**Kick-off memo: benchtop centrifuge for clinical samples**

Small hospital and practice laboratories need a benchtop centrifuge to separate blood and other samples. We plan 3,000 a year.

**Samples**
- One run takes 24 capped blood tubes (16 mm across, 107 mm long, cap 18 mm) or twelve capped 15 mL conical tubes (16.9 mm across, 120 mm long, cap 22 mm). A filled tube weighs up to 22 g.
- Every tube tip sees at least 2,000 g.
- The boundary between layers lies within 15 degrees of square to the tube's axis, in part-filled loads too.

**Bench and supply**
- At most 15 kg and, with the lid shut, 430 mm wide, 480 mm deep without the cord and 270 mm high.
- 100 to 240 V through an IEC 60320 C14 inlet, at most 300 W.
- Rooms of 10 to 40 °C. Surfaces are wiped with water and 70% ethanol. The parts that hold the tubes come out and stand steam at 121 °C.

**Safety, to IEC 61010-2-020**
- The lid stays locked while the rotor turns, also when the mains fails. A standing machine without power can be opened by hand.
- A broken rotor stays inside. A badly balanced load stops the run.

**Handling**
- The user can see whether the rotor has stopped.
- The lid shuts with at most 20 N and stays open unaided. Shut, it holds against a 150 N upward pull at its front. Open, it takes a 30 N backward push there.

**Making it**
We are a mid-sized laboratory equipment firm with our own machining, sheet-metal and assembly departments. Regular suppliers cover plastics and rubber, castings, forgings, pressings, extrusions, springs, heat treatment, coatings, electronics and catalogue parts.

The designer's answer:

**Square layers call for tubes that swing**

A fixed rotor holding its tubes at 45 degrees leaves the boundary 45 degrees off square, and the limit is 15. So the tubes hang upright at rest and swing out as the rotor speeds up.

**Fitting 24 seats into 430 mm**

One ring of 24 single holders is too wide. Each needs a 22 mm collar, two 3 mm cheeks, a little play and a 7 mm arm, about 36 mm. Twenty-four of those put the pivots at a radius of 137 mm. With 79 mm of sleeve beyond the pivot, 10 mm of air and 11 mm of housing, the machine is 474 mm wide.

Twelve carriers with two seats each, one behind the other, bring the pivots in to 95 mm. The sleeve ends then run at 174 mm in a bowl of 184 mm inside radius, within a 390 mm drum. The price is that 15 mL tubes go only in the outer seats, because in the inner ones their caps would land on the rotor's arms.

A blood tube's tip runs at 169.5 mm. At 3,500 rpm (366.5 rad/s) it sees 366.5² × 0.1695 / 9.81 = 2,320 g. A conical tip runs 3 mm further out.

**What one seat pulls**

Tube, sample, sleeve and cushion weigh about 42 g, centred near 127 mm with blood tubes: 0.042 × 0.127 × 366.5² = 716 N. Two seats and some 36 g of carrier put about 1,850 N on each of the star's twelve arms. An arm is 7 × 4.76 mm, so it carries 56 MPa before its own weight.

Each arm ends in two lugs, milled to a 6 mm round, which enter neighbouring carriers. Their roots are the star's most loaded spot, at an estimated 300 MPa still to be tested, so the star is aged 17-4PH stainless. The carriers are hardened 420 stainless, 3.04 mm thick. The 304 sleeves have 0.46 mm walls: 716 N over 26 mm² is 28 MPa. A hard EPDM cushion in each has a cone for conical tips within a dish for round ones.

**The motor stands up inside the bowl**

With the motor wholly under the bowl, the floor would rise from 75 to 121 mm and the machine to 290 mm, over the limit. Instead the 80 mm motor passes through a 100 mm opening in the floor. The inner sleeves hang 72 mm from the axis and leave room for it and its rubber boot. Shut height is 243 mm.

I estimate 0.45 N m of air drag, or 165 W at the shaft, and choose a brushless motor of 230 W. It sits on a light aluminium plate and three rubber isolators. A magnet under the plate shows the drive electronics how far it rocks, so that they can cut a badly balanced run.

The spindle centres the hub on a steep cone of 26.6 degrees a side, which releases easily. A cross pin drives the hub and an M8 nut holds it down.

**Guard and housing in one drum**

A thrown carrier with two full seats holds about 100 J (0.12 kg at 40 m/s). A moulded housing would need a separate steel guard. A drawn drum of 1.52 mm DC01 is guard, housing and frame for the hinge, with the 0.76 mm stainless bowl inside it.

**A lock that needs no power to hold**

A magnet that locks only while energised would free the lid over a spinning rotor when the mains fails. Here a spring holds the latch shut and a solenoid pulls it open at standstill. The latch's 5 mm pin covers 4.9 mm of the striker's hook and clears it by 1.6 mm when released. The hook's top slopes 0.8 mm down towards its root, so a pull on the lid draws the pin in. Two switches, one for the lid and one for the latch, must both close before the drive can run.

A sprung ejector then lifts the lid 10 mm and holds the latch aside until the lid comes down again. Without power, the rotor key reaches through a slot in the base and moves the latch. A wait of 15 minutes is laser-marked on the key; the model leaves the mark out.

**A lid to see through**

The lid is 6 mm tinted polycarbonate, domed for stiffness. Two torsion springs nearly balance it, and its hinge leaf meets the bracket at 100 degrees. The seal is a thin lip on a flexible rubber web, so it adds little to the closing force.

**Processes at 3,000 a year**

- **Carriers, 36,000:** progressive die, then hardening. This asks for wide bends and round shoulders between rings and cheeks.
- **Sleeves, 72,000:** deep drawing from strip, with a round bottom and no undercut.
- **Drum and bowl:** the drum is deep-drawn, with its holes made afterwards; the bowl is spun.
- **Base, hinge, latch, striker and key:** laser-cut and bent, with holes clear of the bends.
- **Star, motor plate and entry plate:** laser-cut; the star is then reamed and its lugs milled.
- **Springs, keypad, window and circuit boards:** coiled, embossed, die-cut and etched, in that order.
- **Lid:** thermoformed and routed, which suits a shallow dome with wide blends.
- **Console, grip, cap, buttons and ejector:** injection-moulded with draft and cored bosses.
- **Ring, boot and cushions:** moulded rubber.
- **Spindle, hub, hinge rod, latch pin and latch stud:** turned.

Motor, 24 V 300 W supply, solenoid, switches, display, isolators, mains inlet and fasteners are bought.

**Order of assembly**

1. Join base, drum and hinge bracket; fit the inlet.
2. Fit latch and solenoid as one unit, then the lock switches.
3. Fit the console with its ejector, set against a master striker; add the feet.
4. Fit supply, drive board, brake resistor and isolators, then the motor on its plate.
5. Fit posts, then the bowl with its ring and boot.
6. Fit rotor, nut, sleeves and cushions.
7. Build the lid and pin it to the hinge with its springs.

**Check against the brief**

- **Tubes:** met; 24 blood tubes, or twelve 15 mL tubes in the outer seats. The bores are 17.5 mm, for tubes of 16 and 16.9 mm.
- **2,000 g:** to be tested. At 3,500 rpm the shortest radius gives 2,320 g, but the drag that the motor must overcome is an estimate.
- **Layers within 15 degrees:** to be tested. With one seat filled, a carrier should settle about 9 degrees off square; it also hangs about 14 degrees aslant at rest.
- **Size:** met with the lid shut, 390 of 430 wide, 429 of 480 deep and 243 of 270 mm high. The open lid reaches about 75 mm further back.
- **Mass:** met, 13.0 kg of at most 15.
- **C14 inlet, 100 to 240 V:** the inlet is met and the supply is rated for the range. To be tested at 100 V, where at least 230 / 100 = 2.3 A passes the 3.15 A fuse.
- **300 W:** to be tested. The drive's limit is 9.6 A × 24 V = 230 W, before the supply's losses.
- **10 to 40 °C:** to be tested at full speed in a 40 °C room.
- **Wiping:** to be tested with ethanol on the polycarbonate round its screws.
- **Steam at 121 °C:** to be tested over many cycles. Taking the holders out is met: with its nut off, the rotor, 247 mm across at rest, lifts through a 309 mm opening. Star, hub, carriers and sleeves are stainless and the cushions EPDM, but hardened 420 can rust in spots.
- **Lock during a run and mains failure:** to be tested. Nothing mechanical stops someone using the key while the rotor coasts, so they must look through the lid first. The wait on the key rests on an estimate: with 0.024 kg m² and air drag that falls with the square of the speed, the full rotor takes about 665 s down to 100 rpm, and an assumed 0.005 N m in the bearings stops it 50 s later. The run-down without power has to be timed before release. The hazard stays open: the key's way has to be blocked until standstill, or the buyer asked whether a marked wait is enough.
- **Opening without power:** to be tested with the key.
- **Broken rotor:** to be tested by bursting one. The 100 J above is one carrier's; the full rotor stores 0.5 × 0.024 × 366.5² = 1,612 J, so drum, lid and lock must first be worked out for its worst fragment. The rest of IEC 61010-2-020 is to be tested too.
- **Unbalanced load:** to be tested. The drive also passes resonances estimated near 660 and 1,220 rpm.
- **Seeing the rotor:** to be tested in dim light; the lid is transparent but tinted.
- **Closing force:** to be tested; 13 N estimated.
- **Staying open:** to be tested; the springs should hold the lid with about 1.5 N at the grip.
- **150 N pull:** to be tested. The hook lifts the pin 5 mm to one side of the latch's pivot. On a level hook this would urge the latch towards release. Apart from the spring's help, friction would have to hold it, with a coefficient of at least 5 / 76.5 = 0.07, and a running rotor can shake that grip loose. So the hook's top slopes by 0.8 / 5.8 = 0.138 and also presses the pin sideways, deeper into the hook: 150 × (0.138 × 79 − 5) = 885 N mm shut the latch. To release it, the solenoid must press the lid down 0.2 mm, which raises its load from about 6.2 to 7.6 N; it has 12 N. The latch pin's 4 mm shank sees 150 × 7.35 / 6.28 = 175 MPa even without help from its collar; the striker's neck sees 130 MPa.
- **30 N push on the open lid:** to be tested with the rotor in; narrowly missed by estimate with it out. On four feet the free-standing machine would tip first. With the lid open, its 127 N would act about 110 mm inside the line along the outer edges of two feet, and the push would have a lever of about 565 mm across that line: 127 × 110 / 565 = 25 N. A fifth foot, on the base beside the inlet, moves that line outwards. The weight now acts about 159 mm inside it and the lever is about 604 mm: 127 × 159 / 604 = 33 N. With the rotor out for cleaning, the machine would still tip at about 29 N. The fifth foot already reaches the base's edge, so the base needs a tab that carries it further out, through a notch in the drum's lower edge. With the machine held down, the bracket's tabs see about 130 MPa at 30 N, and the drum's thin wall is to be tested.
- **3,000 a year:** the sleeves are the risk. So deep a cup needs at least two anneals between draws, to be proved on first pieces.

Two limits remain: the chamber is not aerosol-tight, and the sleeves pass the bowl with only 8.4 mm to spare as they swing out. Whether capped tubes make up for the first is a question for the buyer; for the second, the drive's sway at its resonances has to be worked out and compared with that gap.

design.py (build123d, millimetres) builds the pieces and their assembly, and ends with product, the parts list, where each made piece names the folder of its shop programs. Its other words: bodies: what moves as one, the first standing still; joins: how the copies of a body hold; joints: a tree, each at 0 in the pose drawn; after: joints that move first; stops: copies that meet at the end of a range; loops: pins that close a linkage; followers: pushed along until they touch; springs: their two ends; cables: drawn only; order: each copy with the way it comes from, and how far; show: about six seconds of the product at work; along: threaded on before the wire is fixed; beside: lies by the product; bends: pressed aside as the other moves; yearly: how many are made in a year; spec: the ratings, loads, sizes and flows of such a product; turn: leaves its place by turning; harnesses: wires and cables with their ends, holds and runs, cut to length. Part 1 of 3:

FILE: design.py
"""Benchtop swing-out centrifuge: twelve twin carriers, 3,500 rpm, 2,300 g."""
from math import asin, atan2, cos, degrees, hypot, radians, sin, sqrt, tan

from build123d import *


THIN, SHEET, THICK, BEND_R = 1.52, 1.9, 2.66, 2  # steel gauges, inner bend radius
EDGE_BREAK = 0.3  # brushed onto the cut edges that a lifting hand meets

# Housing. Angles round the drum count from the front toward the right.
DRUM_R, DRUM_LOW, DRUM_TOP, SHOULDER_R, MOUTH_R = 195, 21, 206.5, 5, 187
DRUM_IN = DRUM_R - THIN
FOOT_D, FOOT_H, FOOT_R, FOOT_ANGLE = 28, 22, 172, 22
REAR_FOOT = (178, [172])  # radius and angle of the fifth foot, which steadies the machine when the open lid is pushed
BASE_R, FLOOR = 192.5, FOOT_H + THICK
TAB_ANGLES, TAB_W, TAB_R, TAB_Z = (-12, 12, 135, 225), 14, 192.8, 37  # the drum slips over the tabs
VENTS = [(x, y) for x in (-150, -115, 153) for y in range(-40, 41, 8)]
INLET_Z, INLET_W, INLET_H = 55, 27.5, 47.5
PORT_ANGLE, PORT_Z, PORT_D = 9, 79, 30  # way for the console's wires
SUPPLY, SUPPLY_L, SUPPLY_HOLES = (108, 0), 208, [(x, y) for x in (-20, 20) for y in (-75, 75)]
DRIVE, DRIVE_SIZE, DRIVE_Z = (0, -99), (130, 90), FOOT_H + 10
DRIVE_HOLES = [(x, y) for x in (-60, 60) for y in (-40, 40)]
PAD_AT, PAD_SIZE = (22, 10), (55, 20)  # under the drive board's motor bridge
BRAKE, BRAKE_HOLES, BRAKE_FOOT = (-105, -100), [(-10.7, -19.85), (10.7, 19.85)], 2.5
TIES = [(76, 138), (-35, -153)]  # bars for cable ties

# Chamber
BOWL_T, BOWL_R, BOWL_CORNER, BOWL_LIP, BOWL_HOLE, FLANGE_R, FLANGE_Z = 0.76, 184, 70, 2, 50, 189, 209.5
POST_H, POST_R, POST_ANGLES = 50, 80, (60, 180, 300)
BOWL_Z = FLOOR + POST_H
RING_IN, RING_OUT, RING_TOP, CROWN_H = 154.5, 191.5, 216.5, 2.7
LIP_PRESS, STRETCH, SLIT_W, AIR_GAP = 1.6, 0.3, 140, 7  # squeeze of the seals, way of the cooling air
RING_FLOAT, SKIRT_R, SKIRT_Z = 1.3, 192, 204.7  # room for the bowl to stand high or low, tip of the ring's skirt

# Drive
MOUNT_R, MOUNT_D, MOUNT_H, PLATE_R, PLATE_T, MAGNET_Y = 54, 25, 20, 66, 4.76, -59
PLATE_Z = FLOOR + MOUNT_H
MOTOR_Z, MOTOR_R, MOTOR_H, MOTOR_BOLTS = PLATE_Z + PLATE_T, 40, 72, 28
SHAFT_D, SHAFT_FLAT, SHAFT_TOP, GRUB_Z = 10, 4.5, 141, 133.5
SPINDLE_D, SPINDLE_LOW, SPINDLE_TOP, PILOT_D, PILOT_LOW = 20, 126, 182.5, 14.92, 145
CONE_LOW, CONE_TOP, CONE_D, CONE_TAPER, RELIEF_D, THREAD_Z, PIN_Z = 163, 169, 15, 1, 6.2, 172, 158.5

# Rotor
STATIONS, ROTOR_Z, PIVOT_R = 12, 165, 95
STAR_T, STAR_R, LUG_D, LUG_END, LUG_RELIEF = 4.76, 101, 6, 13, 1.5
SPOKE_W, ROOT_R, ROOT_FILLET = 7, 46, 9.5
HUB_D, HUB_LOW, HUB_BORE, HEAD_D, HEAD_H, HUB_BOLTS = 20, 146.5, 8.5, 34, 6.5, 13.3
DRIVE_SLOT, HUB_LAND, FLARE_DEPTH, FLARE_ANGLE = (3.4, 14), 0.6, 13, 60
HEAD_Z = ROTOR_Z + STAR_T / 2
CARRIER_T, CARRIER_W, CARRIER_TOP, PITCH, SEAT_D, LOBE_D, LOBE_FILLET = 3.04, 35, 13, 28, 19, 29, 2.5
CHEEK_L, CHEEK_FOOT, CHEEK_LOW, CHEEK_R, EYE_D, UNHOOK = 24, 20, 5.5, 4.6, 6.2, -60
FOLD_X, FOLD_Z, GAP_X = CARRIER_W / 2 - CARRIER_T - CHEEK_R, CARRIER_TOP - CARRIER_T - CHEEK_R, CARRIER_W / 2 + 0.4
SLEEVE_BORE, SLEEVE_T, SLEEVE_L, COLLAR_D, COLLAR_R = 17.5, 0.46, 92, 22, 0.4  # tube 15 hole
TIP_R, TIP_TAPER, CUSHION_T, DISH_R, DISH_Z = 2, 5.8 / 22, 1, 8.5, 4  # seats for tube 15's cone and for round bottoms
LOADED = {0: "Tube-1", STATIONS: "Tube-2", 1: "Blood tube-1", STATIONS + 1: "Blood tube-2"}  # by seat: the wide caps of 15 mL tubes go in the outer ring

# Lid and hinge
LID_R, LID_T, LID_Z = 190, 6, RING_TOP
LID_TOP = LID_Z + LID_T
DOME = [(0, 10, 0), (45, 10, 10), (60, 21, 16), (122, 18.5, 26), (146, 0, 8), (LID_R, 0, 0)]  # radius, rise, blend
CAP_D, CAP_H = 80, 10
GRIP_W, GRIP_Y, GRIP_H, GRIP_BOLTS, NUT_POCKET = 81, (-204.5, -160), 8, [(-21, -170), (21, -170)], 5
GRIP_RIM = (LID_R + 0.9, LID_R + 0.5)  # the grip's skirt ends on this cone round the lid's edge
STRIKER_W, STRIKER_Y, STRIKER_TIP, HOOK_X, HOOK_Z = 27, -196.6, 182, 2.6, 191.1
HINGE_Y, HINGE_GAP, HINGE_W, SHELF_T, HINGE_R, ROD_D, ROD_EYE, OPEN = 204, 11, 200, 3.42, 3.5, 8, 8.1, 100
HINGE_Z = LID_TOP - HINGE_GAP
SHELF_Z, LEAF_W = HINGE_Z - HINGE_GAP, HINGE_W + 2 * THICK + 1
HEEL = (HINGE_GAP + (HINGE_GAP + THICK) * cos(radians(OPEN))) / sin(radians(OPEN))  # meets the shelf when open
HINGE_TABS, HINGE_TAB_W, HINGE_BOLT_Z, LEAF_EAR = (166, 194), 30, (184, 166), 29
LEAF_BOLTS = [(178 * sin(radians(a)), 178 * cos(radians(a))) for a in (-25, 0, 25)]
GROOVE_D, GROOVE_W, ROD_GROOVE, ROD_L = 6, 0.8, LEAF_W / 2 + 0.3, 214
WIRE, COIL_R, COIL_PITCH, TURNS, LEG, SPLAY, SPRING_X = 2.3, 6.5, 2.5, 10, 20, 10, 84
COIL_ANGLE = 360 * TURNS + 180 - 2 * SPLAY
COIL_L, LEG_Y = COIL_PITCH * COIL_ANGLE / 360, HINGE_Y - LEG * cos(radians(SPLAY)) + (COIL_R + WIRE / 2) * sin(radians(SPLAY))
TOE_R, TOE_L, FORK_W = 4.6, 5, 3.5  # each spring's toe hooks into a fork of the shelf

# Console: height, then the front's distance from the axis at x = 0, 41 and 60
FRONT = [(20, 211.3, 210.3, 203), (112, 211, 209.9, 202), (204, 210, 205.3, 197)]
WALL, EDGE_X, EDGE_Y, CONSOLE_LOW, CONSOLE_BOLTS = 2.5, 75, -181, 23, (47.5, 146)
DECK = Location((0, -DRUM_R, 201), (1.5, 0, 0))  # the console's top, with its draft
DECK_BOLTS, NOTCH = [(-22, -5), (22, -5)], (30, 13)
PANEL = Location((0, -208.3, 87.5), (87.5, 0, 0))  # middle of the keypad's seat
KEYPAD, FOIL_T, EMBOSS, SEAT_T, SCREEN, WINDOW, LAMP = (76, 61), 0.3, 0.5, 2, (-6.5, 9.5), (39, 29), (-33, 25.5)
KEYPAD_R, LAMP_D, NUB, PANE, PANE_R, PANE_T = 2.5, 3.2, 1, (46, 36), 3, 0.5
KEYS = [(25, 17.5), (25, 1.5), (-19, -18.5), (6, -18.5), (25, -18.5)]
BUTTONS, BUTTON_D, BUTTON_TURN, KEY_H, KEY_TRAVEL, KEY_PLAY = [(-40.5, 95), (40.5, 95)], 20.5, 12, 5, 0.25, 0.25
PCB_T, PANEL_GAP = 1.6, KEY_H + 0.15 - EMBOSS
PANEL_HOLES, TAIL_SOCKET = [(-33, -25), (16, -27), (34.5, 9.5), (-33, 74), (33, 74)], (-19, 32.5)

# Lock
LATCH_Y, LATCH_Z, TAIL_Y, CRANK_Z, LOCK_X, FREE_X, LOCK_Z, LOCK_D = -190.2, 115, -164, 62, 5, -1.5, 194, 5
PIN_L, PIN_COLLAR, TENON_D, RIVET_HEAD = 11.5, (9, 1.5), 4, (6, 1.2)
LOCK_ARM = hypot(LOCK_X, LOCK_Z - LATCH_Z)
THROW = degrees(atan2(LOCK_X, LOCK_Z - LATCH_Z) - atan2(FREE_X, sqrt(LOCK_ARM**2 - FREE_X**2)))
STUD_D, STUD_BASE, STUD_L, STUD_R = 14, 3.1, 8.5, 193.35
STUD_GROOVE = STUD_BASE + THICK + 0.2
COIL_AXIS, PLUNGER_EYE, PLUNGER_OUT, TAIL_X, TAIL_W = 13.1, 32.8, 6.6, -7.5, 8.6
TAIL_Z, SOLENOID_X = FLOOR + COIL_AXIS, TAIL_X + PLUNGER_EYE + PLUNGER_OUT
SWITCH_T, SWITCH_HOLES, LEVER_AT, LEVER_TOP = 6.4, (-4.75, 4.75), (-8.6, 7.6, 3.2), 8.39
LEVER_SET, LEVER_RANGE = (2.3, 4), (2, 12.5)
EJECTOR, EJECTOR_SIZE, EJECTOR_H, NOSE_H, POP_UP = (8.65, -200.15, 152), (13.3, 9.5), 30, 6.25, 10
EJECTOR_BORE, EJECTOR_ROOM = 7, EJECTOR_H - 2
KEY_L, KEY_W, KEY_CRANK, KEY_FINGER = 95, 12, 20, (5, 15)

# The bought inlet's switch: at each pole a sprung plunger throws a contact blade over centre. Depths count from the rocker's pivot
ROCKER_AT, ROCK, POLES, TRUNNION_D, TRUNNION_L, GUIDE_DEPTH = (0, 14, 2), 9, (-3.5, 3.5), 2, 15, 8.5
BULLET_D, BULLET_SEAT, BULLET_TIP, BULLET_R, CLICK_SPRING = 3, 5.5, 10, 0.8, (2.2, 2.8, 6)
BLADE_H, BLADE_L, BLADE_W, BLADE_T, BLADE_FOOT = 4, 12, 3.8, 0.6, 0.8
BLADE_TILT = degrees(asin(BULLET_TIP * sin(radians(ROCK)) / BLADE_H))
BLADE_DEPTH = BULLET_TIP * cos(radians(ROCK)) + BLADE_H * cos(radians(BLADE_TILT))

UP, DOWN = (Align.CENTER, Align.CENTER, Align.MIN), (Align.CENTER, Align.CENTER, Align.MAX)
CUT, FLIP = Mode.SUBTRACT, Rot(180, 0, 0)


def radial(angle, r, z):
    """A place on the drum whose z points outward and whose y points up."""
    return Rot(0, 0, angle) * Location((0, -r, z), (90, 0, 0))


def around(r, angles, z=0):
    return [Pos(r * sin(radians(a)), -r * cos(radians(a)), z) for a in angles]


def point(place, *at):
    return list((place * Pos(*at or (0, 0, 0))).position)


def way(place, *along):
    return list(Vector(point(place, *along)) - place.position)


FEET = around(FOOT_R, range(FOOT_ANGLE, 360, 90), FOOT_H) + around(*REAR_FOOT, FOOT_H)
MOTOR_SCREWS, HUB_SCREWS = around(MOTOR_BOLTS, range(45, 360, 90)), around(HUB_BOLTS, POST_ANGLES)
BOARD_FACE = PANEL * Pos(0, 0, -PANEL_GAP)
BUTTON_AT = [BOARD_FACE * Pos(x, y, KEY_H + NUB) * Rot(0, BUTTON_TURN * x / abs(x), 0) for x, y in BUTTONS]
SWITCHES = [radial(-4.7, DRUM_R, STRIKER_TIP - LEVER_TOP), radial(-4.82, DRUM_IN - SWITCH_T - 0.14, 84) * Rot(0, 0, -90)]
# Ribs in the console: the ejector's three guides and its floor, which is also a lipped gutter that leads spills behind the panel board
CHUTE = [*[(point(Pos(EJECTOR), side * (EJECTOR_SIZE[0] / 2 + 1), 7, -1), (1.2, 37)) for side in (1, -1)], (point(Pos(EJECTOR), 0, -EJECTOR_SIZE[1] / 2 - 0.2, -1), (1.2, 41)),
         ((0, -DRUM_R - 1.3, EJECTOR[2] - 1.7), (36, 1.6)), ((-16.5, -DRUM_R - 1.5, EJECTOR[2] - 1), (1.2, 6))]
SOLENOID = Location((SOLENOID_X, TAIL_Y, FLOOR), (0, 0, 180))
# Earth studs with their sheets and their numbers of rings: incoming earth, bonding point, drum, motor
EARTHS = [(Pos(-35, 120, FOOT_H), THICK, 1), (Pos(40, 120, FOOT_H), THICK, 3), (radial(162, DRUM_R - 0.05, 62) * FLIP, THIN, 1), (Pos(38, 38, PLATE_Z), PLATE_T, 1)]
INLET, WALL_PLUG = radial(180, DRUM_R, INLET_Z), Pos(120, 290, 10)
ROCKER = INLET * Location(ROCKER_AT, (0, -ROCK, 0))
BULLETS = [ROCKER * Pos(0, y, -BULLET_SEAT) for y in POLES]
BLADES = [INLET * Pos(ROCKER_AT) * Location((0, y, -BLADE_DEPTH), (0, BLADE_TILT, 0)) for y in POLES]
LUGS = [Pos(-GAP_X, PIVOT_R), Location((GAP_X, PIVOT_R), 180)]
PIVOTS = [Rot(0, 0, 360 / STATIONS * k) * Pos(0, -PIVOT_R, ROTOR_Z) for k in range(STATIONS)]
SEATS = [pivot * Pos(0, y, CARRIER_TOP) for pivot in PIVOTS for y in (-PITCH / 2, PITCH / 2)]


def outline(corners):
    """A face from corners (x, y) or (x, y, radius)."""
    with BuildSketch() as sketch:
        Polygon(*[c[:2] for c in corners], align=None)
        for x, y, radius in (c for c in corners if len(c) > 2 and c[2]):
            fillet(sketch.vertices().sort_by_distance((x, y, 0))[0], radius)
    return sketch.sketch


def turned(corners):
    """A solid about z from corners (r, z) or (r, z, radius)."""
    with BuildPart() as body:
        with BuildSketch(Plane.XZ):
            add(outline(corners))
        revolve(axis=Axis.Z)
    return body.part


def ear(width, height, t, r, corner, holes=()):
    """A bend and its leg: the outer face lies on y = 0 and rises from z = 0; the flat joins at y = t + r."""
    with BuildPart() as leg:
        with BuildSketch(Plane.YZ):
            with Locations((t + r, t + r)):
                Circle(t + r)
                Circle(r, mode=CUT)
            Rectangle(t + r, t + r, align=Align.MIN, mode=Mode.INTERSECT)
            with Locations((0, t + r)):
                Rectangle(t, height - t - r, align=Align.MIN)
        extrude(amount=width / 2, both=True)
        fillet(leg.edges().filter_by(Axis.Y).group_by(Axis.Z)[-1], corner)
        for x, z, d in holes:
            with Locations(Location((x, 0, z), (90, 0, 0))):
                Cylinder(d / 2, 2 * t, mode=CUT)
    return leg.part


DRUM_HOLES = ([(radial(a, DRUM_R, TAB_Z), 4.5) for a in TAB_ANGLES] + [(radial(PORT_ANGLE, DRUM_R, PORT_Z), PORT_D)]
              + [(radial(a, DRUM_R, z), 4.5) for a in HINGE_TABS for z in HINGE_BOLT_Z]
              + [(radial(0, DRUM_R, z), 3.4) for z in (*CONSOLE_BOLTS, LATCH_Z)] + [(EARTHS[2][0] * FLIP, 4)])
SWITCH_NUTS = [p * Pos(x, 0) for p in (SWITCHES[0] * Pos(0, 0, -THIN - 0.14) * FLIP, SWITCHES[1] * Pos(0, 0, SWITCH_T + THIN + 0.14)) for x in SWITCH_HOLES]
DRUM_WINDOWS = [((LOCK_X + FREE_X) / 2, -DRUM_R, LOCK_Z, LOCK_X - FREE_X + LOCK_D, 6.5), (0, DRUM_R, INLET_Z, INLET_W, INLET_H),
                *[(*point(p, 0, 0, -THIN / 2), *size) for p, size in zip(SWITCH_NUTS, [(2.3, 4.3)] * 2 + [(4.3, 2.3)] * 2)]]  # the lock switches are set in slots


def drum_skin(inset, mouth, low):
    return [(mouth, DRUM_TOP - inset), (DRUM_R - inset, DRUM_TOP - inset, SHOULDER_R - inset), (DRUM_R - inset, low)]


def make_drum():
    """The steel drum is also the burst guard."""
    with BuildPart() as drum:
        add(turned(drum_skin(0, MOUTH_R, DRUM_LOW) + drum_skin(THIN, MOUTH_R, DRUM_LOW)[::-1]))
        chamfer(drum.edges().group_by(Axis.Z)[0], EDGE_BREAK)
        for place, d in DRUM_HOLES:
            with Locations(place):
                Cylinder(d / 2, 20, mode=CUT)
        for x, y, z, width, height in DRUM_WINDOWS:
            with BuildSketch(Plane.XZ.offset(-y)):
                with Locations((x, z)):
                    RectangleRounded(width, height, 1)
            extrude(amount=4, both=True, mode=CUT)
    return drum.part


def folded_base():
    holes = ([(SUPPLY[0] + x, SUPPLY[1] + y, 3.4) for x, y in SUPPLY_HOLES] + [(BRAKE[0] + x, BRAKE[1] + y, 3.4) for x, y in BRAKE_HOLES]
             + [(DRIVE[0] + x, DRIVE[1] + y, 4.2) for x, y in DRIVE_HOLES] + [(*point(p)[:2], 4) for p, *_ in EARTHS[:2]] + [(*point(p)[:2], 4.5) for p in FEET]
             + [(*point(p)[:2], d) for r, d in ((MOUNT_R, 6.6), (POST_R, 4.5)) for p in around(r, POST_ANGLES)])
    with BuildPart() as base:
        with BuildSketch(Plane.XY.offset(FOOT_H)):
            Circle(BASE_R)
            with Locations(*[Rot(0, 0, a) * Pos(0, 2 * THICK - TAB_R) for a in TAB_ANGLES]):
                Rectangle(TAB_W + 6, 10, align=(Align.CENTER, Align.MAX), mode=CUT)
                with GridLocations(TAB_W + 3, 0, 2, 1):
                    Circle(1.5, mode=CUT)
            for x, y, d in holes:
                with Locations((x, y)):
                    Circle(d / 2, mode=CUT)
            with Locations(*VENTS, (TAIL_X - 3, TAIL_Y)):  # the last takes the rotor key's finger, which frees the lock by hand
                SlotOverall(26, 3.5, mode=CUT)
            with Locations((SOLENOID_X, TAIL_Y)), GridLocations(20, 0, 2, 1):  # the solenoid is set in line with the latch
                SlotOverall(5.4, 3.4, rotation=90, mode=CUT)
            with Locations(*TIES), GridLocations(0, 9, 1, 2):
                SlotOverall(7, 3, mode=CUT)
        extrude(amount=THICK)
        with Locations(*[Rot(0, 0, a) * Pos(0, -TAB_R, FOOT_H) for a in TAB_ANGLES]):
            add(ear(TAB_W, TAB_Z + 7 - FOOT_H, THICK, THICK, 3, [(0, TAB_Z - FOOT_H, 4.5)]))
    return base.part


def make_base():
    with BuildPart() as base:
        add(folded_base())
        underside = base.faces().sort_by(Axis.Z)[0]
        rim = underside.outer_wire().edges().filter_by(lambda edge: round(edge.length, 2) != TAB_W)
        slots = underside.inner_wires().group_by(SortBy.LENGTH, tol_digits=2)[-1]
        chamfer(rim + slots.edges(), EDGE_BREAK)
    return base.part


def bowl_skin(out, hole, rim):
    top = FLANGE_Z + BOWL_T - out
    return [(hole, BOWL_Z + BOWL_T - out), (BOWL_R + out, BOWL_Z + BOWL_T - out, BOWL_CORNER + out), (BOWL_R + out, top, BOWL_LIP + BOWL_T - out), (rim, top)]


def make_bowl():
    with BuildPart() as bowl:
        add(turned(bowl_skin(0, BOWL_HOLE, FLANGE_R) + bowl_skin(BOWL_T, BOWL_HOLE, FLANGE_R)[::-1]))
        with Locations(*around(POST_R, POST_ANGLES, BOWL_Z)):
            Cylinder(2.25, 4, mode=CUT)
    return bowl.part


def make_top_ring():
    """Its groove grips the bowl's flange. Only its soft lip and skirt meet lid and drum; air leaves by the slit at the hinge."""
    over, web, lip, groove = FLANGE_Z + BOWL_T, RING_TOP - CROWN_H, RING_TOP + LIP_PRESS, FLANGE_R - STRETCH
    crown, sole = RING_TOP - RING_FLOAT, DRUM_TOP + RING_FLOAT
    with BuildPart() as ring:
        add(turned([(RING_IN, web - WALL), (RING_IN + 0.3, lip, 1), (RING_IN + 2.7, lip, 1), (RING_IN + 3.5, web, 1), (BOWL_R - 1.5, web, 2), (BOWL_R + 1, crown, 2), (RING_OUT - 1, crown, 2),
                    (RING_OUT, sole + 0.5), (SKIRT_R + 1, SKIRT_Z), (SKIRT_R, SKIRT_Z), (RING_OUT - 1, sole), (FLANGE_R - 2, sole), (FLANGE_R - 2, FLANGE_Z),
                    (groove, FLANGE_Z), (groove, over), (BOWL_R + 1, over), (BOWL_R, web - WALL)]))
        with Locations((0, 0, web)):
            Box(SLIT_W, DRUM_R, 10, align=(Align.CENTER, Align.MIN, Align.MIN), mode=CUT)
    return ring.part


def make_boot():  # keeps spills off the motor; the rotor draws air up its collar
    top, collar, groove = MOTOR_Z + MOTOR_H + AIR_GAP - BOWL_Z, SPINDLE_D / 2 + AIR_GAP, BOWL_HOLE + STRETCH
    return turned([(collar, top), (collar + 0.2, top + 7), (collar + 2, top + 7), (collar + 2.4, top + 2), (MOTOR_R + 7, top + 2, 4), (BOWL_HOLE, 2.8), (BOWL_HOLE + 3, 2.8, 1),
                   (BOWL_HOLE + 3, BOWL_T), (groove, BOWL_T), (groove, 0), (groove + 1, 0), (BOWL_HOLE, -2.5), (BOWL_HOLE - 2, -2.5), (BOWL_HOLE - 2, 2.5), (MOTOR_R + 5, top, 2)])


def make_motor_plate():
    """It is light, so that the drive's rocking resonance on its isolators lies well above the top speed."""
    with BuildPart() as plate:
        Cylinder(PLATE_R, PLATE_T, align=UP)
        with Locations(*around(MOUNT_R, POST_ANGLES)):
            Hole(3.3)
        with Locations(*MOTOR_SCREWS):
            Hole(3.3)
        with Locations(Pos(0, 0, -PLATE_Z) * EARTHS[3][0]):
            Hole(2)
    return plate.part


def cone_r(z):
    return (CONE_D - CONE_TAPER * (z - CONE_LOW)) / 2


def cone_z(d):
    return CONE_LOW + (CONE_D - d) / CONE_TAPER


def make_spindle():
    """The flat floor of its socket stands on the end of the motor's shaft."""
    with BuildPart() as spindle:
        add(turned([(SHAFT_D / 2, SPINDLE_LOW), (SPINDLE_D / 2, SPINDLE_LOW), (SPINDLE_D / 2, PILOT_LOW), (PILOT_D / 2, PILOT_LOW, 0.4), (PILOT_D / 2, cone_z(PILOT_D)),
                    (cone_r(CONE_TOP), CONE_TOP), (RELIEF_D / 2, CONE_TOP), (RELIEF_D / 2, THREAD_Z), (4, THREAD_Z), (4, SPINDLE_TOP - 1), (3, SPINDLE_TOP), (0, SPINDLE_TOP),
                    (0, SHAFT_TOP), (4.9, SHAFT_TOP), (4.9, SHAFT_TOP - 0.5), (SHAFT_D / 2, SHAFT_TOP - 0.5)]))
        with Locations(Location((0, 0, PIN_Z), (0, 90, 0))):
            Hole(1.5)
        with Locations(Location((0, 0, GRUB_Z), (0, 90, 0))):
            Cylinder(2.5, SPINDLE_D, align=UP, mode=CUT)
    return spindle.part


def make_hub():
    """Its rim is all ramp, and turns the drive pin into the slots. On the ramps' tips it stands too high for the nut to start."""
    with BuildPart() as hub:
        add(turned([(CONE_D / 2, HUB_LOW), (HUB_D / 2 - 0.02, HUB_LOW), (HUB_D / 2 - 0.02, HEAD_Z), (HEAD_D / 2, HEAD_Z), (HEAD_D / 2, HEAD_Z + HEAD_H - 0.5),
                    (HEAD_D / 2 - 0.5, HEAD_Z + HEAD_H), (HUB_BORE / 2, HEAD_Z + HEAD_H), (HUB_BORE / 2, cone_z(HUB_BORE)), (CONE_D / 2, CONE_LOW)]))
        with BuildSketch(Plane.XZ):  # ramps
            add(outline([(HUB_LAND / 2, HUB_LOW), (HUB_D / 2, HUB_LOW), (HUB_D / 2, HUB_LOW + (HUB_D - HUB_LAND) / 2)]))
            mirror(about=Plane.YZ)
        extrude(amount=HUB_D, both=True, mode=CUT)
        with BuildSketch(Plane.YZ), Locations((0, HUB_LOW)):  # slots with flared mouths
            Rectangle(*DRIVE_SLOT, align=(Align.CENTER, Align.MIN))
            mouth = FLARE_DEPTH * tan(radians(FLARE_ANGLE / 2))
            Polygon((-mouth, 0), (mouth, 0), (0, FLARE_DEPTH), align=None)
        extrude(amount=HUB_D, both=True, mode=CUT)
        with Locations((0, 0, HEAD_Z)), Locations(*HUB_SCREWS):
            add(turned([(0, 0), (1.5, 0), (1.5, 4), (1.25, 4), (1.25, 4.8), (0, 5.55)]), mode=CUT)
    return hub.part


def star_outline():
    """Parallel spokes that flare into round roots and widen beside the carriers. The inner tubes swing down between them."""
    half = radians(180 / STATIONS)
    inset = SPOKE_W / 2 / cos(half)
    side = [(ROOT_R * tan(half) - inset, ROOT_R, ROOT_FILLET), (GAP_X, (GAP_X + inset) / tan(half), 10), (GAP_X, STAR_R + 1)]
    with BuildSketch() as star:
        Circle(STAR_R)
        with PolarLocations(0, STATIONS):
            add(outline(side + [(-x, *rest) for x, *rest in side[::-1]]), mode=CUT)
    return star.sketch


def make_star():
    """The lugs' flanks are rounded to the carriers' eyes, and run out in reliefs."""
    reach = LUG_D / 2 + LUG_RELIEF
    with BuildPart() as relief:
        Cylinder(reach, STAR_T)
        Torus(reach, LUG_D / 2, mode=CUT)
    with BuildPart() as lug:
        with BuildSketch(Plane.YZ):
            Circle(LUG_D / 2)
            Rectangle(2 * LUG_D, STAR_T, mode=Mode.INTERSECT)
        extrude(amount=GAP_X - LUG_END)
    with BuildPart() as star:
        extrude(star_outline(), STAR_T / 2, both=True)
        with PolarLocations(0, STATIONS), Locations(*LUGS):
            with GridLocations(0, 2 * reach, 1, 2):
                add(relief.part, mode=CUT)
            add(lug.part)
        Hole(HUB_D / 2)
        with Locations(*HUB_SCREWS):
            Hole(1.7)
    return star.part


def carrier_plan():
    """From above: a ring round each seat, and the wider middle that folds down into the cheeks."""
    with BuildSketch() as plan:
        with GridLocations(0, PITCH, 1, 2):
            Circle(LOBE_D / 2)
        Rectangle(CARRIER_W, CHEEK_L)
        fillet(plan.vertices().sort_by_distance((0, 0, 0))[:4], LOBE_FILLET)
    return plan.sketch


def carrier_cheek():
    """The keyhole passes the flats of the star's lug only when the carrier is turned out of its working swing."""
    with BuildSketch() as cheek:
        add(outline([(CHEEK_L / 2, FOLD_Z), (-CHEEK_L / 2, FOLD_Z), (-CHEEK_FOOT / 2, -CHEEK_LOW, 3), (CHEEK_FOOT / 2, -CHEEK_LOW, 3)]))
        Circle(EYE_D / 2, mode=CUT)
        Rectangle(STAR_T + 0.4, 2 * CHEEK_LOW, rotation=UNHOOK + 90, align=(Align.CENTER, Align.MAX), mode=CUT)
    return cheek.sketch


def make_carrier():
    """About its pivot."""
    with BuildPart() as back:
        with BuildSketch(Plane.XZ), Locations((0, FOLD_Z)):
            SlotOverall(CARRIER_W, 2 * (CHEEK_R + CARRIER_T))
        extrude(amount=PITCH + LOBE_D, both=True)
        extrude(Pos(0, 0, FOLD_Z) * carrier_plan(), CARRIER_TOP, mode=Mode.INTERSECT)
    with BuildPart() as carrier:
        thicken(back.faces().filter_by(lambda face: face.normal_at().Z > 0.1), -CARRIER_T)
        for side in (1, -1):
            extrude(Plane.YZ.offset(side * CARRIER_W / 2) * carrier_cheek(), CARRIER_T, (-side, 0, 0))
        with Locations((0, 0, CARRIER_TOP)), GridLocations(0, PITCH, 1, 2):
            CounterSinkHole(SEAT_D / 2, (SEAT_D + COLLAR_R) / 2, counter_sink_angle=90)
    return carrier.part


def sleeve_skin(out, rim):
    r, floor, top = SLEEVE_BORE / 2 + out, SLEEVE_T - SLEEVE_L - out, SLEEVE_T - out
    return [(0, floor), (r, floor, r - 1), (r, top, COLLAR_R + top), (rim, top)]


def make_sleeve():
    return turned(sleeve_skin(0, COLLAR_D / 2) + sleeve_skin(SLEEVE_T, COLLAR_D / 2)[::-1])


def make_cushion():  # hard rubber, 90 Shore A
    r, top = SLEEVE_BORE / 2 - 0.1, DISH_Z + 4
    with BuildPart() as cushion:
        add(turned([(0, 0), (r, 0, r - 0.9), (r, top), (TIP_R + TIP_TAPER * (top - CUSHION_T), top), (TIP_R, CUSHION_T, 1), (0, CUSHION_T)]))
        with Locations((0, 0, DISH_Z + DISH_R)):
            Sphere(DISH_R, mode=CUT)
    return cushion.part


def lid_skin(depth, rim=LID_R):
    """The lid's section, so deep under its top."""
    slopes = [atan2(b[1] - a[1], b[0] - a[0]) for a, b in zip(DOME, DOME[1:])]
    bends = [(r + depth * sin((a + b) / 2) / cos((b - a) / 2), LID_TOP + z - depth * cos((a + b) / 2) / cos((b - a) / 2), blend + (depth if b > a else -depth))
             for (r, z, blend), a, b in zip(DOME[1:], slopes, slopes[1:])]
    return [(0, LID_TOP + DOME[0][1] - depth), *bends, (rim, LID_TOP - depth)]


def make_lid():
    with BuildPart() as lid:
        add(turned(lid_skin(0) + lid_skin(LID_T)[::-1]))
        with Locations(*[(x, y, LID_TOP) for x, y in GRIP_BOLTS + LEAF_BOLTS]):
            Hole(2.25)
        with Locations((0, 0, LID_TOP)):
            Hole(1.7)
    return lid.part


def make_lid_cap():
    r = CAP_D / 2
    with BuildPart() as room:
        add(turned([(r - 2.2, 0), (r - 2.5, CAP_H - 3.7, 2.8), (2.9, CAP_H - 2.3), (3.1, 0)]))
        with BuildSketch(Plane.XY.offset(CAP_H)):  # ribs
            Rectangle(CAP_D, 1.3)
            Rectangle(1.3, CAP_D)
        extrude(amount=1 - CAP_H, taper=1, mode=CUT)
    with BuildPart() as cap:
        add(turned([(0, CAP_H), (r - 0.4, CAP_H - 1.5, 5), (r, 0), (1.2, 0), (1.1, 8), (0, 8)]))
        add(room.part, mode=CUT)
    return cap.part


def grip_body(inset, low):
    with BuildPart() as body:
        with BuildSketch(Plane.XY.offset(low)):
            with Locations((0, sum(GRIP_Y) / 2)):
                RectangleRounded(GRIP_W - 2 * inset, GRIP_Y[1] - GRIP_Y[0] - 2 * inset, 14 - inset)
        extrude(amount=LID_TOP + GRIP_H - inset - low, taper=2)
        fillet(body.edges().group_by(Axis.Z)[-1], 4 - inset)
    return body.part


def make_grip():
    with BuildPart() as grip:
        add(grip_body(0, LID_Z))
        add(grip_body(WALL, LID_Z), mode=CUT)
        with Locations((0, 0, LID_Z)):
            Cone(*GRIP_RIM, LID_T, align=UP, mode=CUT)
        with BuildSketch(Plane.XY.offset(LID_TOP + GRIP_H - WALL)):  # apron before the striker
            with Locations((0, GRIP_Y[0] + WALL)):
                Rectangle(58, 2)
        extrude(amount=-17.5, taper=0.7)
        with Locations(*[(x, y, LID_TOP + SHEET) for x, y in GRIP_BOLTS]):
            Cone(6, 6.2, GRIP_H - SHEET - 1, align=UP)
            Cylinder(2.25, 10, mode=CUT)
        with BuildSketch(Plane.XY.offset(LID_TOP + GRIP_H)):
            with Locations(*GRIP_BOLTS):
                RegularPolygon(3.7, 6, major_radius=False)
        extrude(amount=-NUT_POCKET, taper=1, mode=CUT)
    return grip.part


def make_striker():
    front, top, half = STRIKER_Y - SHEET, LID_TOP + SHEET, STRIKER_W / 2
    with BuildPart() as striker:
        with BuildSketch(Plane.XY.offset(LID_TOP)):
            root = front + SHEET + BEND_R
            side = [(half, root), (half, -188, 3), (28, -180, 4), (28, -163.5, 4)]
            add(outline(side + [(-x, *rest) for x, *rest in side[::-1]]))
            with Locations(*GRIP_BOLTS):
                Circle(2.25, mode=CUT)
        extrude(amount=SHEET)
        with Locations(Location((0, front, top), (0, 180, 0))):
            add(ear(STRIKER_W, top - STRIKER_TIP, SHEET, BEND_R, 2))
        with BuildSketch(Plane.XZ.offset(-STRIKER_Y)):  # lead-in, hook with a slope that draws the pin in, and slanted slot
            add(outline([(8.5, STRIKER_TIP), (HOOK_X, HOOK_Z - 1), (HOOK_X, HOOK_Z + 0.3), (8.4, HOOK_Z - 0.5, 1), (8.4, 205, 3), (3.4, 205, 3), (-6.5, 192, 2), (-6.5, STRIKER_TIP)]))
        extrude(amount=SHEET, mode=CUT)
    return striker.part


def make_hinge_bracket():
    fold, eye = SHELF_T + HINGE_R, HINGE_GAP + SHELF_T
    with BuildPart() as bracket:
        with BuildSketch(Plane.XY.offset(SHELF_Z)):
            half = HINGE_W / 2 - fold
            add(outline([(-half, 160), (half, 160), (half, HINGE_Y + 14, 2), (-half, HINGE_Y + 14, 2)]))
            Circle(DRUM_R + 0.5, mode=CUT)
            with Locations(*[Rot(0, 0, a) * Pos(0, -DRUM_R - fold) for a in HINGE_TABS]):
                Rectangle(HINGE_TAB_W + 8, 10, align=(Align.CENTER, Align.MIN), mode=CUT)
                with GridLocations(HINGE_TAB_W + 4, 0, 2, 1):
                    Circle(2, mode=CUT)
            with Locations((0, LEG_Y - 10)), GridLocations(2 * SPRING_X, 0, 2, 1):
                SlotOverall(20, FORK_W, rotation=90, mode=CUT)
        extrude(amount=-SHELF_T)
        with Locations(*[Rot(0, 0, a) * Pos(0, -DRUM_R, SHELF_Z) * FLIP for a in HINGE_TABS]):
            add(ear(HINGE_TAB_W, SHELF_Z - HINGE_BOLT_Z[1] + 8, SHELF_T, HINGE_R, 4, [(0, SHELF_Z - z, 4.5) for z in HINGE_BOLT_Z]))
        with Locations(*[Pos(0, HINGE_Y, SHELF_Z - SHELF_T) * Rot(0, 0, a) * Pos(0, -HINGE_W / 2) for a in (90, -90)]):
            add(ear(15.5, eye + 7.5, SHELF_T, HINGE_R, 7, [(0, eye, ROD_EYE)]))
    return bracket.part


def make_hinge_leaf():
    half, eye, ahead = LEAF_W / 2 - THICK - HINGE_R, HINGE_GAP + THICK, LEAF_EAR / 2 - HEEL
    with BuildPart() as leaf:
        with BuildSketch(Plane.XY.offset(LID_TOP)) as plan:
            add(outline([(-78, 130), (78, 130), (half, 180, 10), (half, HINGE_Y + HEEL), (-half, HINGE_Y + HEEL), (-half, 180, 10)]))
            Circle(162, mode=CUT)
            fillet(plan.vertices().group_by(Axis.Y)[0], 6)
            with Locations(*LEAF_BOLTS):
                Circle(2.25, mode=CUT)
        extrude(amount=THICK)
        for side in (1, -1):
            with Locations(Pos(0, HINGE_Y - ahead, LID_TOP + THICK) * Rot(0, 0, 90 * side) * Pos(0, LEAF_W / 2) * FLIP):
                add(ear(LEAF_EAR, eye + 8.5, THICK, HINGE_R, 8, [(side * ahead, eye, ROD_EYE)]))
    return leaf.part


def make_hinge_rod():
    r, end = ROD_D / 2, ROD_L / 2
    half = [(r, ROD_GROOVE), (GROOVE_D / 2, ROD_GROOVE), (GROOVE_D / 2, ROD_GROOVE + GROOVE_W), (r, ROD_GROOVE + GROOVE_W), (r, end - 0.5), (r - 0.5, end), (0, end)]
    return turned(half + [(x, -z) for x, z in half[::-1]])


def spring_toe():
    with BuildLine() as path:
        leg = Line((COIL_R, 0), (COIL_R, -LEG))
        bend = JernArc(leg @ 1, leg % 1, TOE_R, 90 - SPLAY)
        PolarLine(bend @ 1, TOE_L, -SPLAY)
    return path.wire()


def make_lid_spring():
    with BuildPart() as spring:
        with BuildSketch(Plane.XZ), Locations((COIL_R, COIL_L / 2)):
            RectangleRounded(WIRE + 0.1, COIL_L + WIRE + 0.1, 0.8)
        revolve(axis=Axis.Z)
        with BuildSketch(Plane.XZ), Locations((COIL_R, 0)):
            Circle(WIRE / 2)
        sweep(path=spring_toe())
        with Locations(Rot(0, 0, COIL_ANGLE) * Location((COIL_R, 0, COIL_L), (-90, 0, 0))):
            Cylinder(WIRE / 2, LEG, align=UP)
    return spring.part


def make_left_hand_lid_spring():
    return mirror(make_lid_spring(), Plane.XY)


def entry_outline(margin):
    side = [(25 + margin / 2, -12 - margin, 7 + margin), (41 + 1.3 * margin, 7)]
    return outline(side + [(-x, *rest) for x, *rest in side[::-1]])


def console_body(inset):
    """The console's outside, or a face so far within it."""
    with BuildPart() as body:
        for z, middle, cheek, flank in FRONT:
            side = [(20, (middle - cheek) / 6 - middle + inset), (41 - 0.15 * inset, inset - cheek), (60 - 0.6 * inset, 0.8 * inset - flank),
                    (EDGE_X - 0.87 * inset, EDGE_Y + inset / 2), (EDGE_X + 3 - 0.87 * inset, EDGE_Y + 6 + inset / 2)]
            with BuildSketch(Plane.XY.offset(z)):
                with BuildLine():
                    front = Spline(*[(-x, y) for x, y in side[::-1]], (0, inset - middle), *side)
                    Line(front @ 1, front @ 0)
                make_face()
        loft()
        add(turned([(0, 0), (217 - inset, 0), (217 - inset, 189 - inset / 2), (202.5 - inset / 2, 201.5 - inset, 12 - inset), (0, 201.5 - inset)]), mode=Mode.INTERSECT)
        with BuildSketch(Plane(DECK)):  # pedestal of the entry plate
            add(entry_outline(1 - inset))
        extrude(amount=-12)
        split(bisect_by=Plane(DECK).offset(-inset), keep=Keep.BOTTOM)
        split(bisect_by=Plane(Location((0, EDGE_Y, CONSOLE_LOW + inset), (-4, 0, 0))), keep=Keep.TOP)
        fillet(body.faces().sort_by(Axis.Z)[0].edges().sort_by(Axis.Y)[0], 1.5 * WALL - inset)
        deep = inset * SEAT_T / WALL
        for z, wider, brow in ((-deep, 1 + 2 * inset, 0), (5, 7 + 2 * inset, 14 + 3 * inset)):
            with BuildSketch(Plane(PANEL).offset(z)):
                with Locations((0, brow / 2)):
                    RectangleRounded(KEYPAD[0] + wider, KEYPAD[1] + wider + brow, KEYPAD_R + wider / 2)
        loft(mode=CUT)
    return body.part


def console_drain():  # lets spills and the beep out
    with BuildPart() as drain:
        with BuildSketch(Plane.XY.offset(CONSOLE_LOW - 30)):
            with Locations((0, 10 - DRUM_R)):
                Trapezoid(60, 19, 80, align=(Align.CENTER, Align.MIN), rotation=180)
        extrude(amount=36)
    return drain.part


def make_console():
    with BuildPart() as room:
        add(console_body(WALL))
        with Locations(*[radial(0, DRUM_R - 1, z) for z in CONSOLE_BOLTS]):
            Cone(3, 3.3, 20, align=UP, mode=CUT)
        with Locations(BOARD_FACE), Locations(*PANEL_HOLES):
            Cone(2.3, 3.2, 14, align=UP, mode=CUT)
        with Locations(*[place * Pos(0, 0, -2.4) for place in BUTTON_AT]):  # seats of the buttons' flanges
            Cone(BUTTON_D / 2 + 2, BUTTON_D / 2 + 4, 5, align=UP, mode=CUT)
            Cone(BUTTON_D / 2 + 2.6, BUTTON_D / 2 + 1.5, 4, align=DOWN)
        for (x, y, z), size in CHUTE:
            with BuildSketch(Plane.XZ.offset(-y)), Locations((x, z)):
                Rectangle(*size, align=(Align.CENTER, Align.MIN))
            extrude(amount=16, taper=-0.6, mode=CUT)
    with BuildPart() as console:
        add(console_body(0))
        add(room.part, mode=CUT)
        Cylinder(DRUM_R, DRUM_TOP, align=UP, mode=CUT)
        Box(2 * EDGE_X - 1, 500, 500, mode=Mode.INTERSECT)
        add(console_drain(), mode=CUT)
        with Locations(*[radial(0, DRUM_R - 1, z) for z in CONSOLE_BOLTS]):
            Cone(1.22, 1.05, 15, align=UP, mode=CUT)
        with Locations(BOARD_FACE):
            with Locations(*PANEL_HOLES):
                Cylinder(0.85, 4, align=UP, mode=CUT)
        with Locations(PANEL):
            with Locations(*KEYS):
                Cylinder(5, 5, mode=CUT)
            with Locations(LAMP):
                Cylinder(LAMP_D / 2 + 0.1, 5, mode=CUT)
            with Locations(SCREEN):
                Box(WINDOW[0] + 7, WINDOW[1] + 6, 5, mode=CUT)
        with Locations(*[Location(point(place, 0, 0, -0.7), (90, 0, 0)) for place in BUTTON_AT]):
            Cone(BUTTON_D / 2 + 0.15, BUTTON_D / 2 + 0.3, 14, mode=CUT)
        with Locations(DECK):
            Box(*NOTCH, 8, mode=CUT)
            with Locations(*DECK_BOLTS):
                Cylinder(1.7, 8, mode=CUT)
    return console.part


def make_entry_plate():
    with BuildPart() as plate:
        with BuildSketch():
            add(entry_outline(0))
            with Locations((0, DRUM_R)):
                Circle(DRUM_R + 0.3, mode=CUT)
            Rectangle(*NOTCH, mode=CUT)
            with Locations(*DECK_BOLTS):
                Circle(1.7, mode=CUT)
        extrude(amount=THIN)
    return plate.part


def make_button():
    r = BUTTON_D / 2
    return turned([(0, 3.6), (r - 2, 3.9), (r - 0.1, 3.9, 1), (r, -2.4), (r + 1.3, -2.4), (r + 1.3, -3.4), (r - 1.4, -3.4), (r - 1.5, 2.2, 0.5), (1.2, 2), (1.1, KEY_PLAY - NUB, 1), (0, KEY_PLAY - NUB)])


def key_pads(inset):
    """The outlines of the embossed keys: two rockers and a round one."""
    with BuildSketch() as pads:
        for (x0, y0), (x1, y1) in (KEYS[:2], KEYS[2:4]):
            a, b = hypot(x1 - x0, y1 - y0) / 2 + 8.5 - 1.4 * inset, 8 - inset
            with Locations(Location(((x0 + x1) / 2, (y0 + y1) / 2), 90 * (x0 == x1))):
                add(outline([(x, y, 3 - inset) for x, y in ((a, 0), (a - b, b), (b - a, b), (-a, 0), (b - a, -b), (a - b, -b))]))
        with Locations(KEYS[4]):
            Circle(8 - inset)
    return pads.sketch


def make_keypad():
    with BuildPart() as foil:
        with BuildSketch():
            RectangleRounded(*KEYPAD, KEYPAD_R)
            with Locations(SCREEN):
                RectangleRounded(*WINDOW, 1, mode=CUT)
            with Locations(LAMP):
                Circle(LAMP_D / 2, mode=CUT)
        extrude(amount=FOIL_T)
        extrude(key_pads(0), FOIL_T + EMBOSS)
        extrude(key_pads(FOIL_T), EMBOSS, mode=CUT)
    return foil.part


def make_window():
    """A clear pane, stuck down all round, that seals the keypad's opening for the display."""
    with BuildPart() as pane:
        with BuildSketch():
            RectangleRounded(*PANE, PANE_R)
        extrude(amount=PANE_T)
    return pane.part


def make_panel_board():
    with BuildPart() as board:
        with BuildSketch():
            side = [(44, -32, 2), (44, 102, 2), (29, 102, 2), (29, 52, 2)]
            add(outline(side + [(-x, *rest) for x, *rest in side[::-1]]))
            with Locations(*PANEL_HOLES):
                Circle(1.25, mode=CUT)
        extrude(amount=PCB_T)
    return board.part


def make_drive_board():
    with BuildPart() as board:
        with BuildSketch():
            RectangleRounded(*DRIVE_SIZE, 2)
            with Locations(*DRIVE_HOLES):
                Circle(1.6, mode=CUT)
        extrude(amount=PCB_T)
    return board.part


def make_latch():
    """A screwdriver passes it to both of the console's screws."""
    back, tail, low = LATCH_Y + THICK, TAIL_Y - THICK / 2, FLOOR + 1.5
    left, right, shoulder = TAIL_X - TAIL_W / 2, TAIL_X + TAIL_W / 2, CONSOLE_BOLTS[0] + 3.5
    with BuildPart() as latch:
        with BuildSketch(Plane.YZ):
            add(outline([(LATCH_Y, LOCK_Z + 6), (LATCH_Y, CRANK_Z, 2 * THICK), (tail, CRANK_Z, THICK), (tail, low), (tail + THICK, low),
                         (tail + THICK, CRANK_Z + THICK, 2 * THICK), (back, CRANK_Z + THICK, THICK), (back, LOCK_Z + 6)]))
        extrude(amount=12, both=True)
        with BuildSketch(Plane.XZ):
            add(outline([(left, low, 2), (right, low, 2), (right, shoulder, 3), (11, shoulder, 1),
                         (11, LOCK_Z + 6, 5), (-7, LOCK_Z + 6, 5), (-7, CRANK_Z + 11, 2), (left, CRANK_Z + 8, 2)]))
            with Locations((0, LATCH_Z)):
                Circle(ROD_D / 2, mode=CUT)
            with Locations((LOCK_X, LOCK_Z)):
                Circle(TENON_D / 2 + 0.05, mode=CUT)
            with Locations((TAIL_X, TAIL_Z)):
                SlotOverall(5.5, 3.3, rotation=90, mode=CUT)
            with Locations((1.2, CONSOLE_BOLTS[1])):
                SlotOverall(9.4, 7, mode=CUT)
        extrude(amount=DRUM_R, mode=Mode.INTERSECT)
    return latch.part


def make_latch_pin(head=RIVET_HEAD):  # riveted into the latch
    r, tail = LOCK_D / 2, -THICK - head[1]
    with BuildPart() as pin:
        add(turned([(0, tail), (TENON_D / 2, tail), (TENON_D / 2, 0), (r, 0), (r, PIN_L - 0.5), (r - 0.5, PIN_L), (0, PIN_L)]))
        Cylinder(PIN_COLLAR[0] / 2, PIN_COLLAR[1], align=UP)
        with Locations((0, 0, tail)):
            Cylinder(head[0] / 2, head[1], align=UP)
    return pin.part


def make_latch_stud():
    r = ROD_D / 2 - 0.03
    return turned([(1.5, 0), (STUD_D / 2, 0), (STUD_D / 2, STUD_BASE), (r, STUD_BASE), (r, STUD_GROOVE), (GROOVE_D / 2, STUD_GROOVE),
                   (GROOVE_D / 2, STUD_GROOVE + GROOVE_W), (r, STUD_GROOVE + GROOVE_W), (r, STUD_L), (1.5, STUD_L)])


def make_ring(bore, outside, length):
    return turned([(bore / 2, 0), (outside / 2, 0), (outside / 2, length), (bore / 2, length)])


def make_latch_spring():
    return make_ring(10.6, 12.2, 7 + PLUNGER_OUT)

def make_ejector():
    """It lifts the freed lid. Its nose rises behind the hook and holds the latch open until the striker is home again."""
    left, top = -EJECTOR_SIZE[0] / 2, EJECTOR_H + NOSE_H
    with BuildPart() as ejector:
        with BuildSketch():
            RectangleRounded(*EJECTOR_SIZE, 0.8)
        extrude(amount=top, taper=0.55)
        with BuildSketch(Plane.XZ):
            add(outline([(left + 1.1, top), (left + 5.4, EJECTOR_H), (-left, EJECTOR_H), (-left, top)]))
        extrude(amount=EJECTOR_SIZE[1], both=True, mode=CUT)
        Cone(EJECTOR_BORE / 2, EJECTOR_BORE / 2 - 0.25, EJECTOR_ROOM, align=UP, mode=CUT)
    return ejector.part


def make_ejector_spring():
    return make_ring(4.7, 6.1, EJECTOR_ROOM)


def make_rotor_key():
    """A cranked ring spanner for the rotor nut. Its finger reaches up through the base and frees the lock."""
    (width, height), fold = KEY_FINGER, 2 * THICK
    crank = Location((0, KEY_L, fold), (KEY_CRANK, 0, 0)) * Pos(0, 0, -fold)
    with BuildPart() as key:
        with BuildSketch():
            side = [(width / 2, fold), (width / 2, 15, 10), (KEY_W / 2, 30, 10), (KEY_W / 2, KEY_L)]
            add(outline(side + [(-x, *rest) for x, *rest in side[::-1]]))
        extrude(amount=THICK)
        revolve(key.faces().sort_by(Axis.Y)[-1], Axis((0, KEY_L, fold), (1, 0, 0)), KEY_CRANK)
        with BuildSketch(crank):
            Rectangle(KEY_W, 20, align=(Align.CENTER, Align.MIN))
            with Locations((0, 20)):
                Circle(11.5)
                RegularPolygon(13.2 / 2, 6, major_radius=False, mode=CUT)  # ISO 691, 13 across flats
        extrude(amount=THICK)
        add(ear(width, height, THICK, THICK, 1.5))
    return key.part


# Bought parts
HEADS = {2: (4, 1.6), 2.2: (4.2, 1.8), 2.9: (5.5, 2.4), 3: (5.6, 2.4), 4: (8, 3.1), 6: (12, 4.6)}


def make_screw(d, length, head=None):
    across, high = head or HEADS[d]
    with BuildPart() as screw:
        add(turned([(0, -length), (d / 2, -length), (d / 2, 0), (across / 2, 0), (across / 2, high, 0.7 * high), (0, high)]))
        with BuildSketch(Plane.XY.offset(high)):
            if head:
                RegularPolygon(d / 3, 6, major_radius=False)
            else:
                Rectangle(d, d / 5)
                Rectangle(d / 5, d)
        extrude(amount=-high / 2, mode=CUT)
    return screw.part


def make_hexagon(bore, flats, length):
    with BuildPart() as nut:
        with BuildSketch():
            RegularPolygon(flats / 2, 6, major_radius=False)
            Circle(bore / 2, mode=CUT)
        extrude(amount=length)
    return nut.part


def make_lock_nut():
    with BuildPart() as nut:
        add(make_hexagon(4, 7, 3.2))
        add(make_ring(4, 6.4, 5))
    return nut.part


def make_rotor_nut():
    with BuildPart() as nut:
        add(make_hexagon(8, 13, 6.4))
        add(turned([(4, 6.4), (6.15, 6.4), (6.15, 16, 6), (0, 16), (0, 9.6), (4, 9.6)]))
    return nut.part


def make_pin(d, length):
    return turned([(0, 0), (0.4 * d, 0), (d / 2, d / 10), (d / 2, length - d / 10), (0.4 * d, length), (0, length)])


def make_spring_pin(length):
    with BuildPart() as pin:
        add(make_ring(1.8, 3, length))
        Box(2, 0.36, length, align=(Align.MIN, Align.CENTER, Align.MIN), mode=CUT)
    return pin.part


def make_clip():
    with BuildPart() as clip:
        add(make_ring(GROOVE_D, 12, 0.7))
        Box(12, 5.3, 2, align=(Align.MIN, Align.CENTER, Align.CENTER), mode=CUT)
    return clip.part


def make_foot():
    return turned([(2.15, 0), (FOOT_D / 2, 0), (12.5, -FOOT_H, 2), (5.5, -FOOT_H), (5.5, -6), (2.15, -6)])


def make_grommet():
    r = PORT_D / 2
    return turned([(r - 3, -4.4, 1), (r + 3.5, -4.4, 1), (r + 3.5, -2.2), (r, -2.2), (r, -0.2), (r + 3.5, -0.2), (r + 3.5, 2, 1), (r - 3, 2, 1)])


def make_isolator_plate():
    r = MOUNT_D / 2 - 0.3
    return turned([(3, 0), (r, 0), (r, 2), (4.7, 2), (4.7, 7), (0, 7), (0, 6), (3, 6)])


def make_isolator_rubber():
    half = [(0, 7), (4.7, 7), (4.7, 2), (MOUNT_D / 2, 2)]
    return turned(half + [(r, MOUNT_H - z) for r, z in half[::-1]])


def make_motor():
    with BuildPart() as motor:
        add(turned([(0, 0), (MOTOR_R, 0, 1), (MOTOR_R, MOTOR_H, 3), (15, MOTOR_H), (15, MOTOR_H + 3), (5.03, MOTOR_H + 3), (5.03, 10), (0, 10)]))
        with Locations(*MOTOR_SCREWS):
            Cylinder(3, 9, align=UP, mode=CUT)
    return motor.part


def make_motor_shaft():
    with BuildPart() as shaft:
        with Locations((0, 0, SHAFT_TOP)):
            Cylinder(SHAFT_D / 2 - 0.01, SHAFT_TOP - MOTOR_Z - 10, align=DOWN)
            chamfer(shaft.edges().sort_by(Axis.Z)[-1], 0.8)
            with Locations((SHAFT_FLAT + 1, 0, 0)):
                Box(2, SHAFT_D, 14, align=DOWN, mode=CUT)
    return shaft.part


def make_supply():
    with BuildPart() as supply:
        Box(59, SUPPLY_L - 24, 30, align=UP)
        Box(40, SUPPLY_L, 16, align=UP)  # terminal blocks: mains behind, 24 V in front
        with Locations(*SUPPLY_HOLES):
            Cylinder(1.5, 5, align=UP, mode=CUT)
    return supply.part


def make_thermal_pad():  # squeezed between board and base, it leads the bridge's heat into the steel
    with BuildPart() as pad:
        Box(*PAD_SIZE, DRIVE_Z - FLOOR, align=UP)
    return pad.part


def make_brake_resistor():
    with BuildPart() as resistor:
        Box(14.2, 49, 14.8, align=UP)
        with Locations(Location((0, 0, 7.5), (90, 0, 0))):
            Cylinder(1.2, 72)
        with Locations(*BRAKE_HOLES):
            Box(7.4, 9.3, BRAKE_FOOT, align=UP)
            Hole(1.6)
    return resistor.part


C14 = [(-12.3, -21.8), (12.3, -21.8), (12.3, -10.2), (7.3, -5.2), (-7.3, -5.2), (-12.3, -10.2)]  # IEC 60320 C14
C14_PINS = {"L": (-7, -15.5), "N": (7, -15.5), "PE": (0, -11.5)}


def blade_well():
    """One pole's room. The blade rocks in the saddle, and lands on a post at each side: the fixed contact, and a dead rest."""
    reach = BLADE_L / 2 + 1.5
    with BuildPart() as well:
        with BuildSketch(Plane.XZ):
            add(outline([(0, 6), (-reach, 6), (-reach, -3), (-2, -3), (-1, -1), (0, 0)]))
            with Locations(Rot(0, 0, BLADE_TILT) * Pos(1 - BLADE_L / 2, -BLADE_T / 2)):
                Rectangle(1.2, 2, align=(Align.CENTER, Align.MAX), mode=CUT)
            mirror(about=Plane.YZ)
            Circle(BLADE_FOOT + 0.02)
        extrude(amount=BLADE_W / 2 + 0.1, both=True)
    return well.part
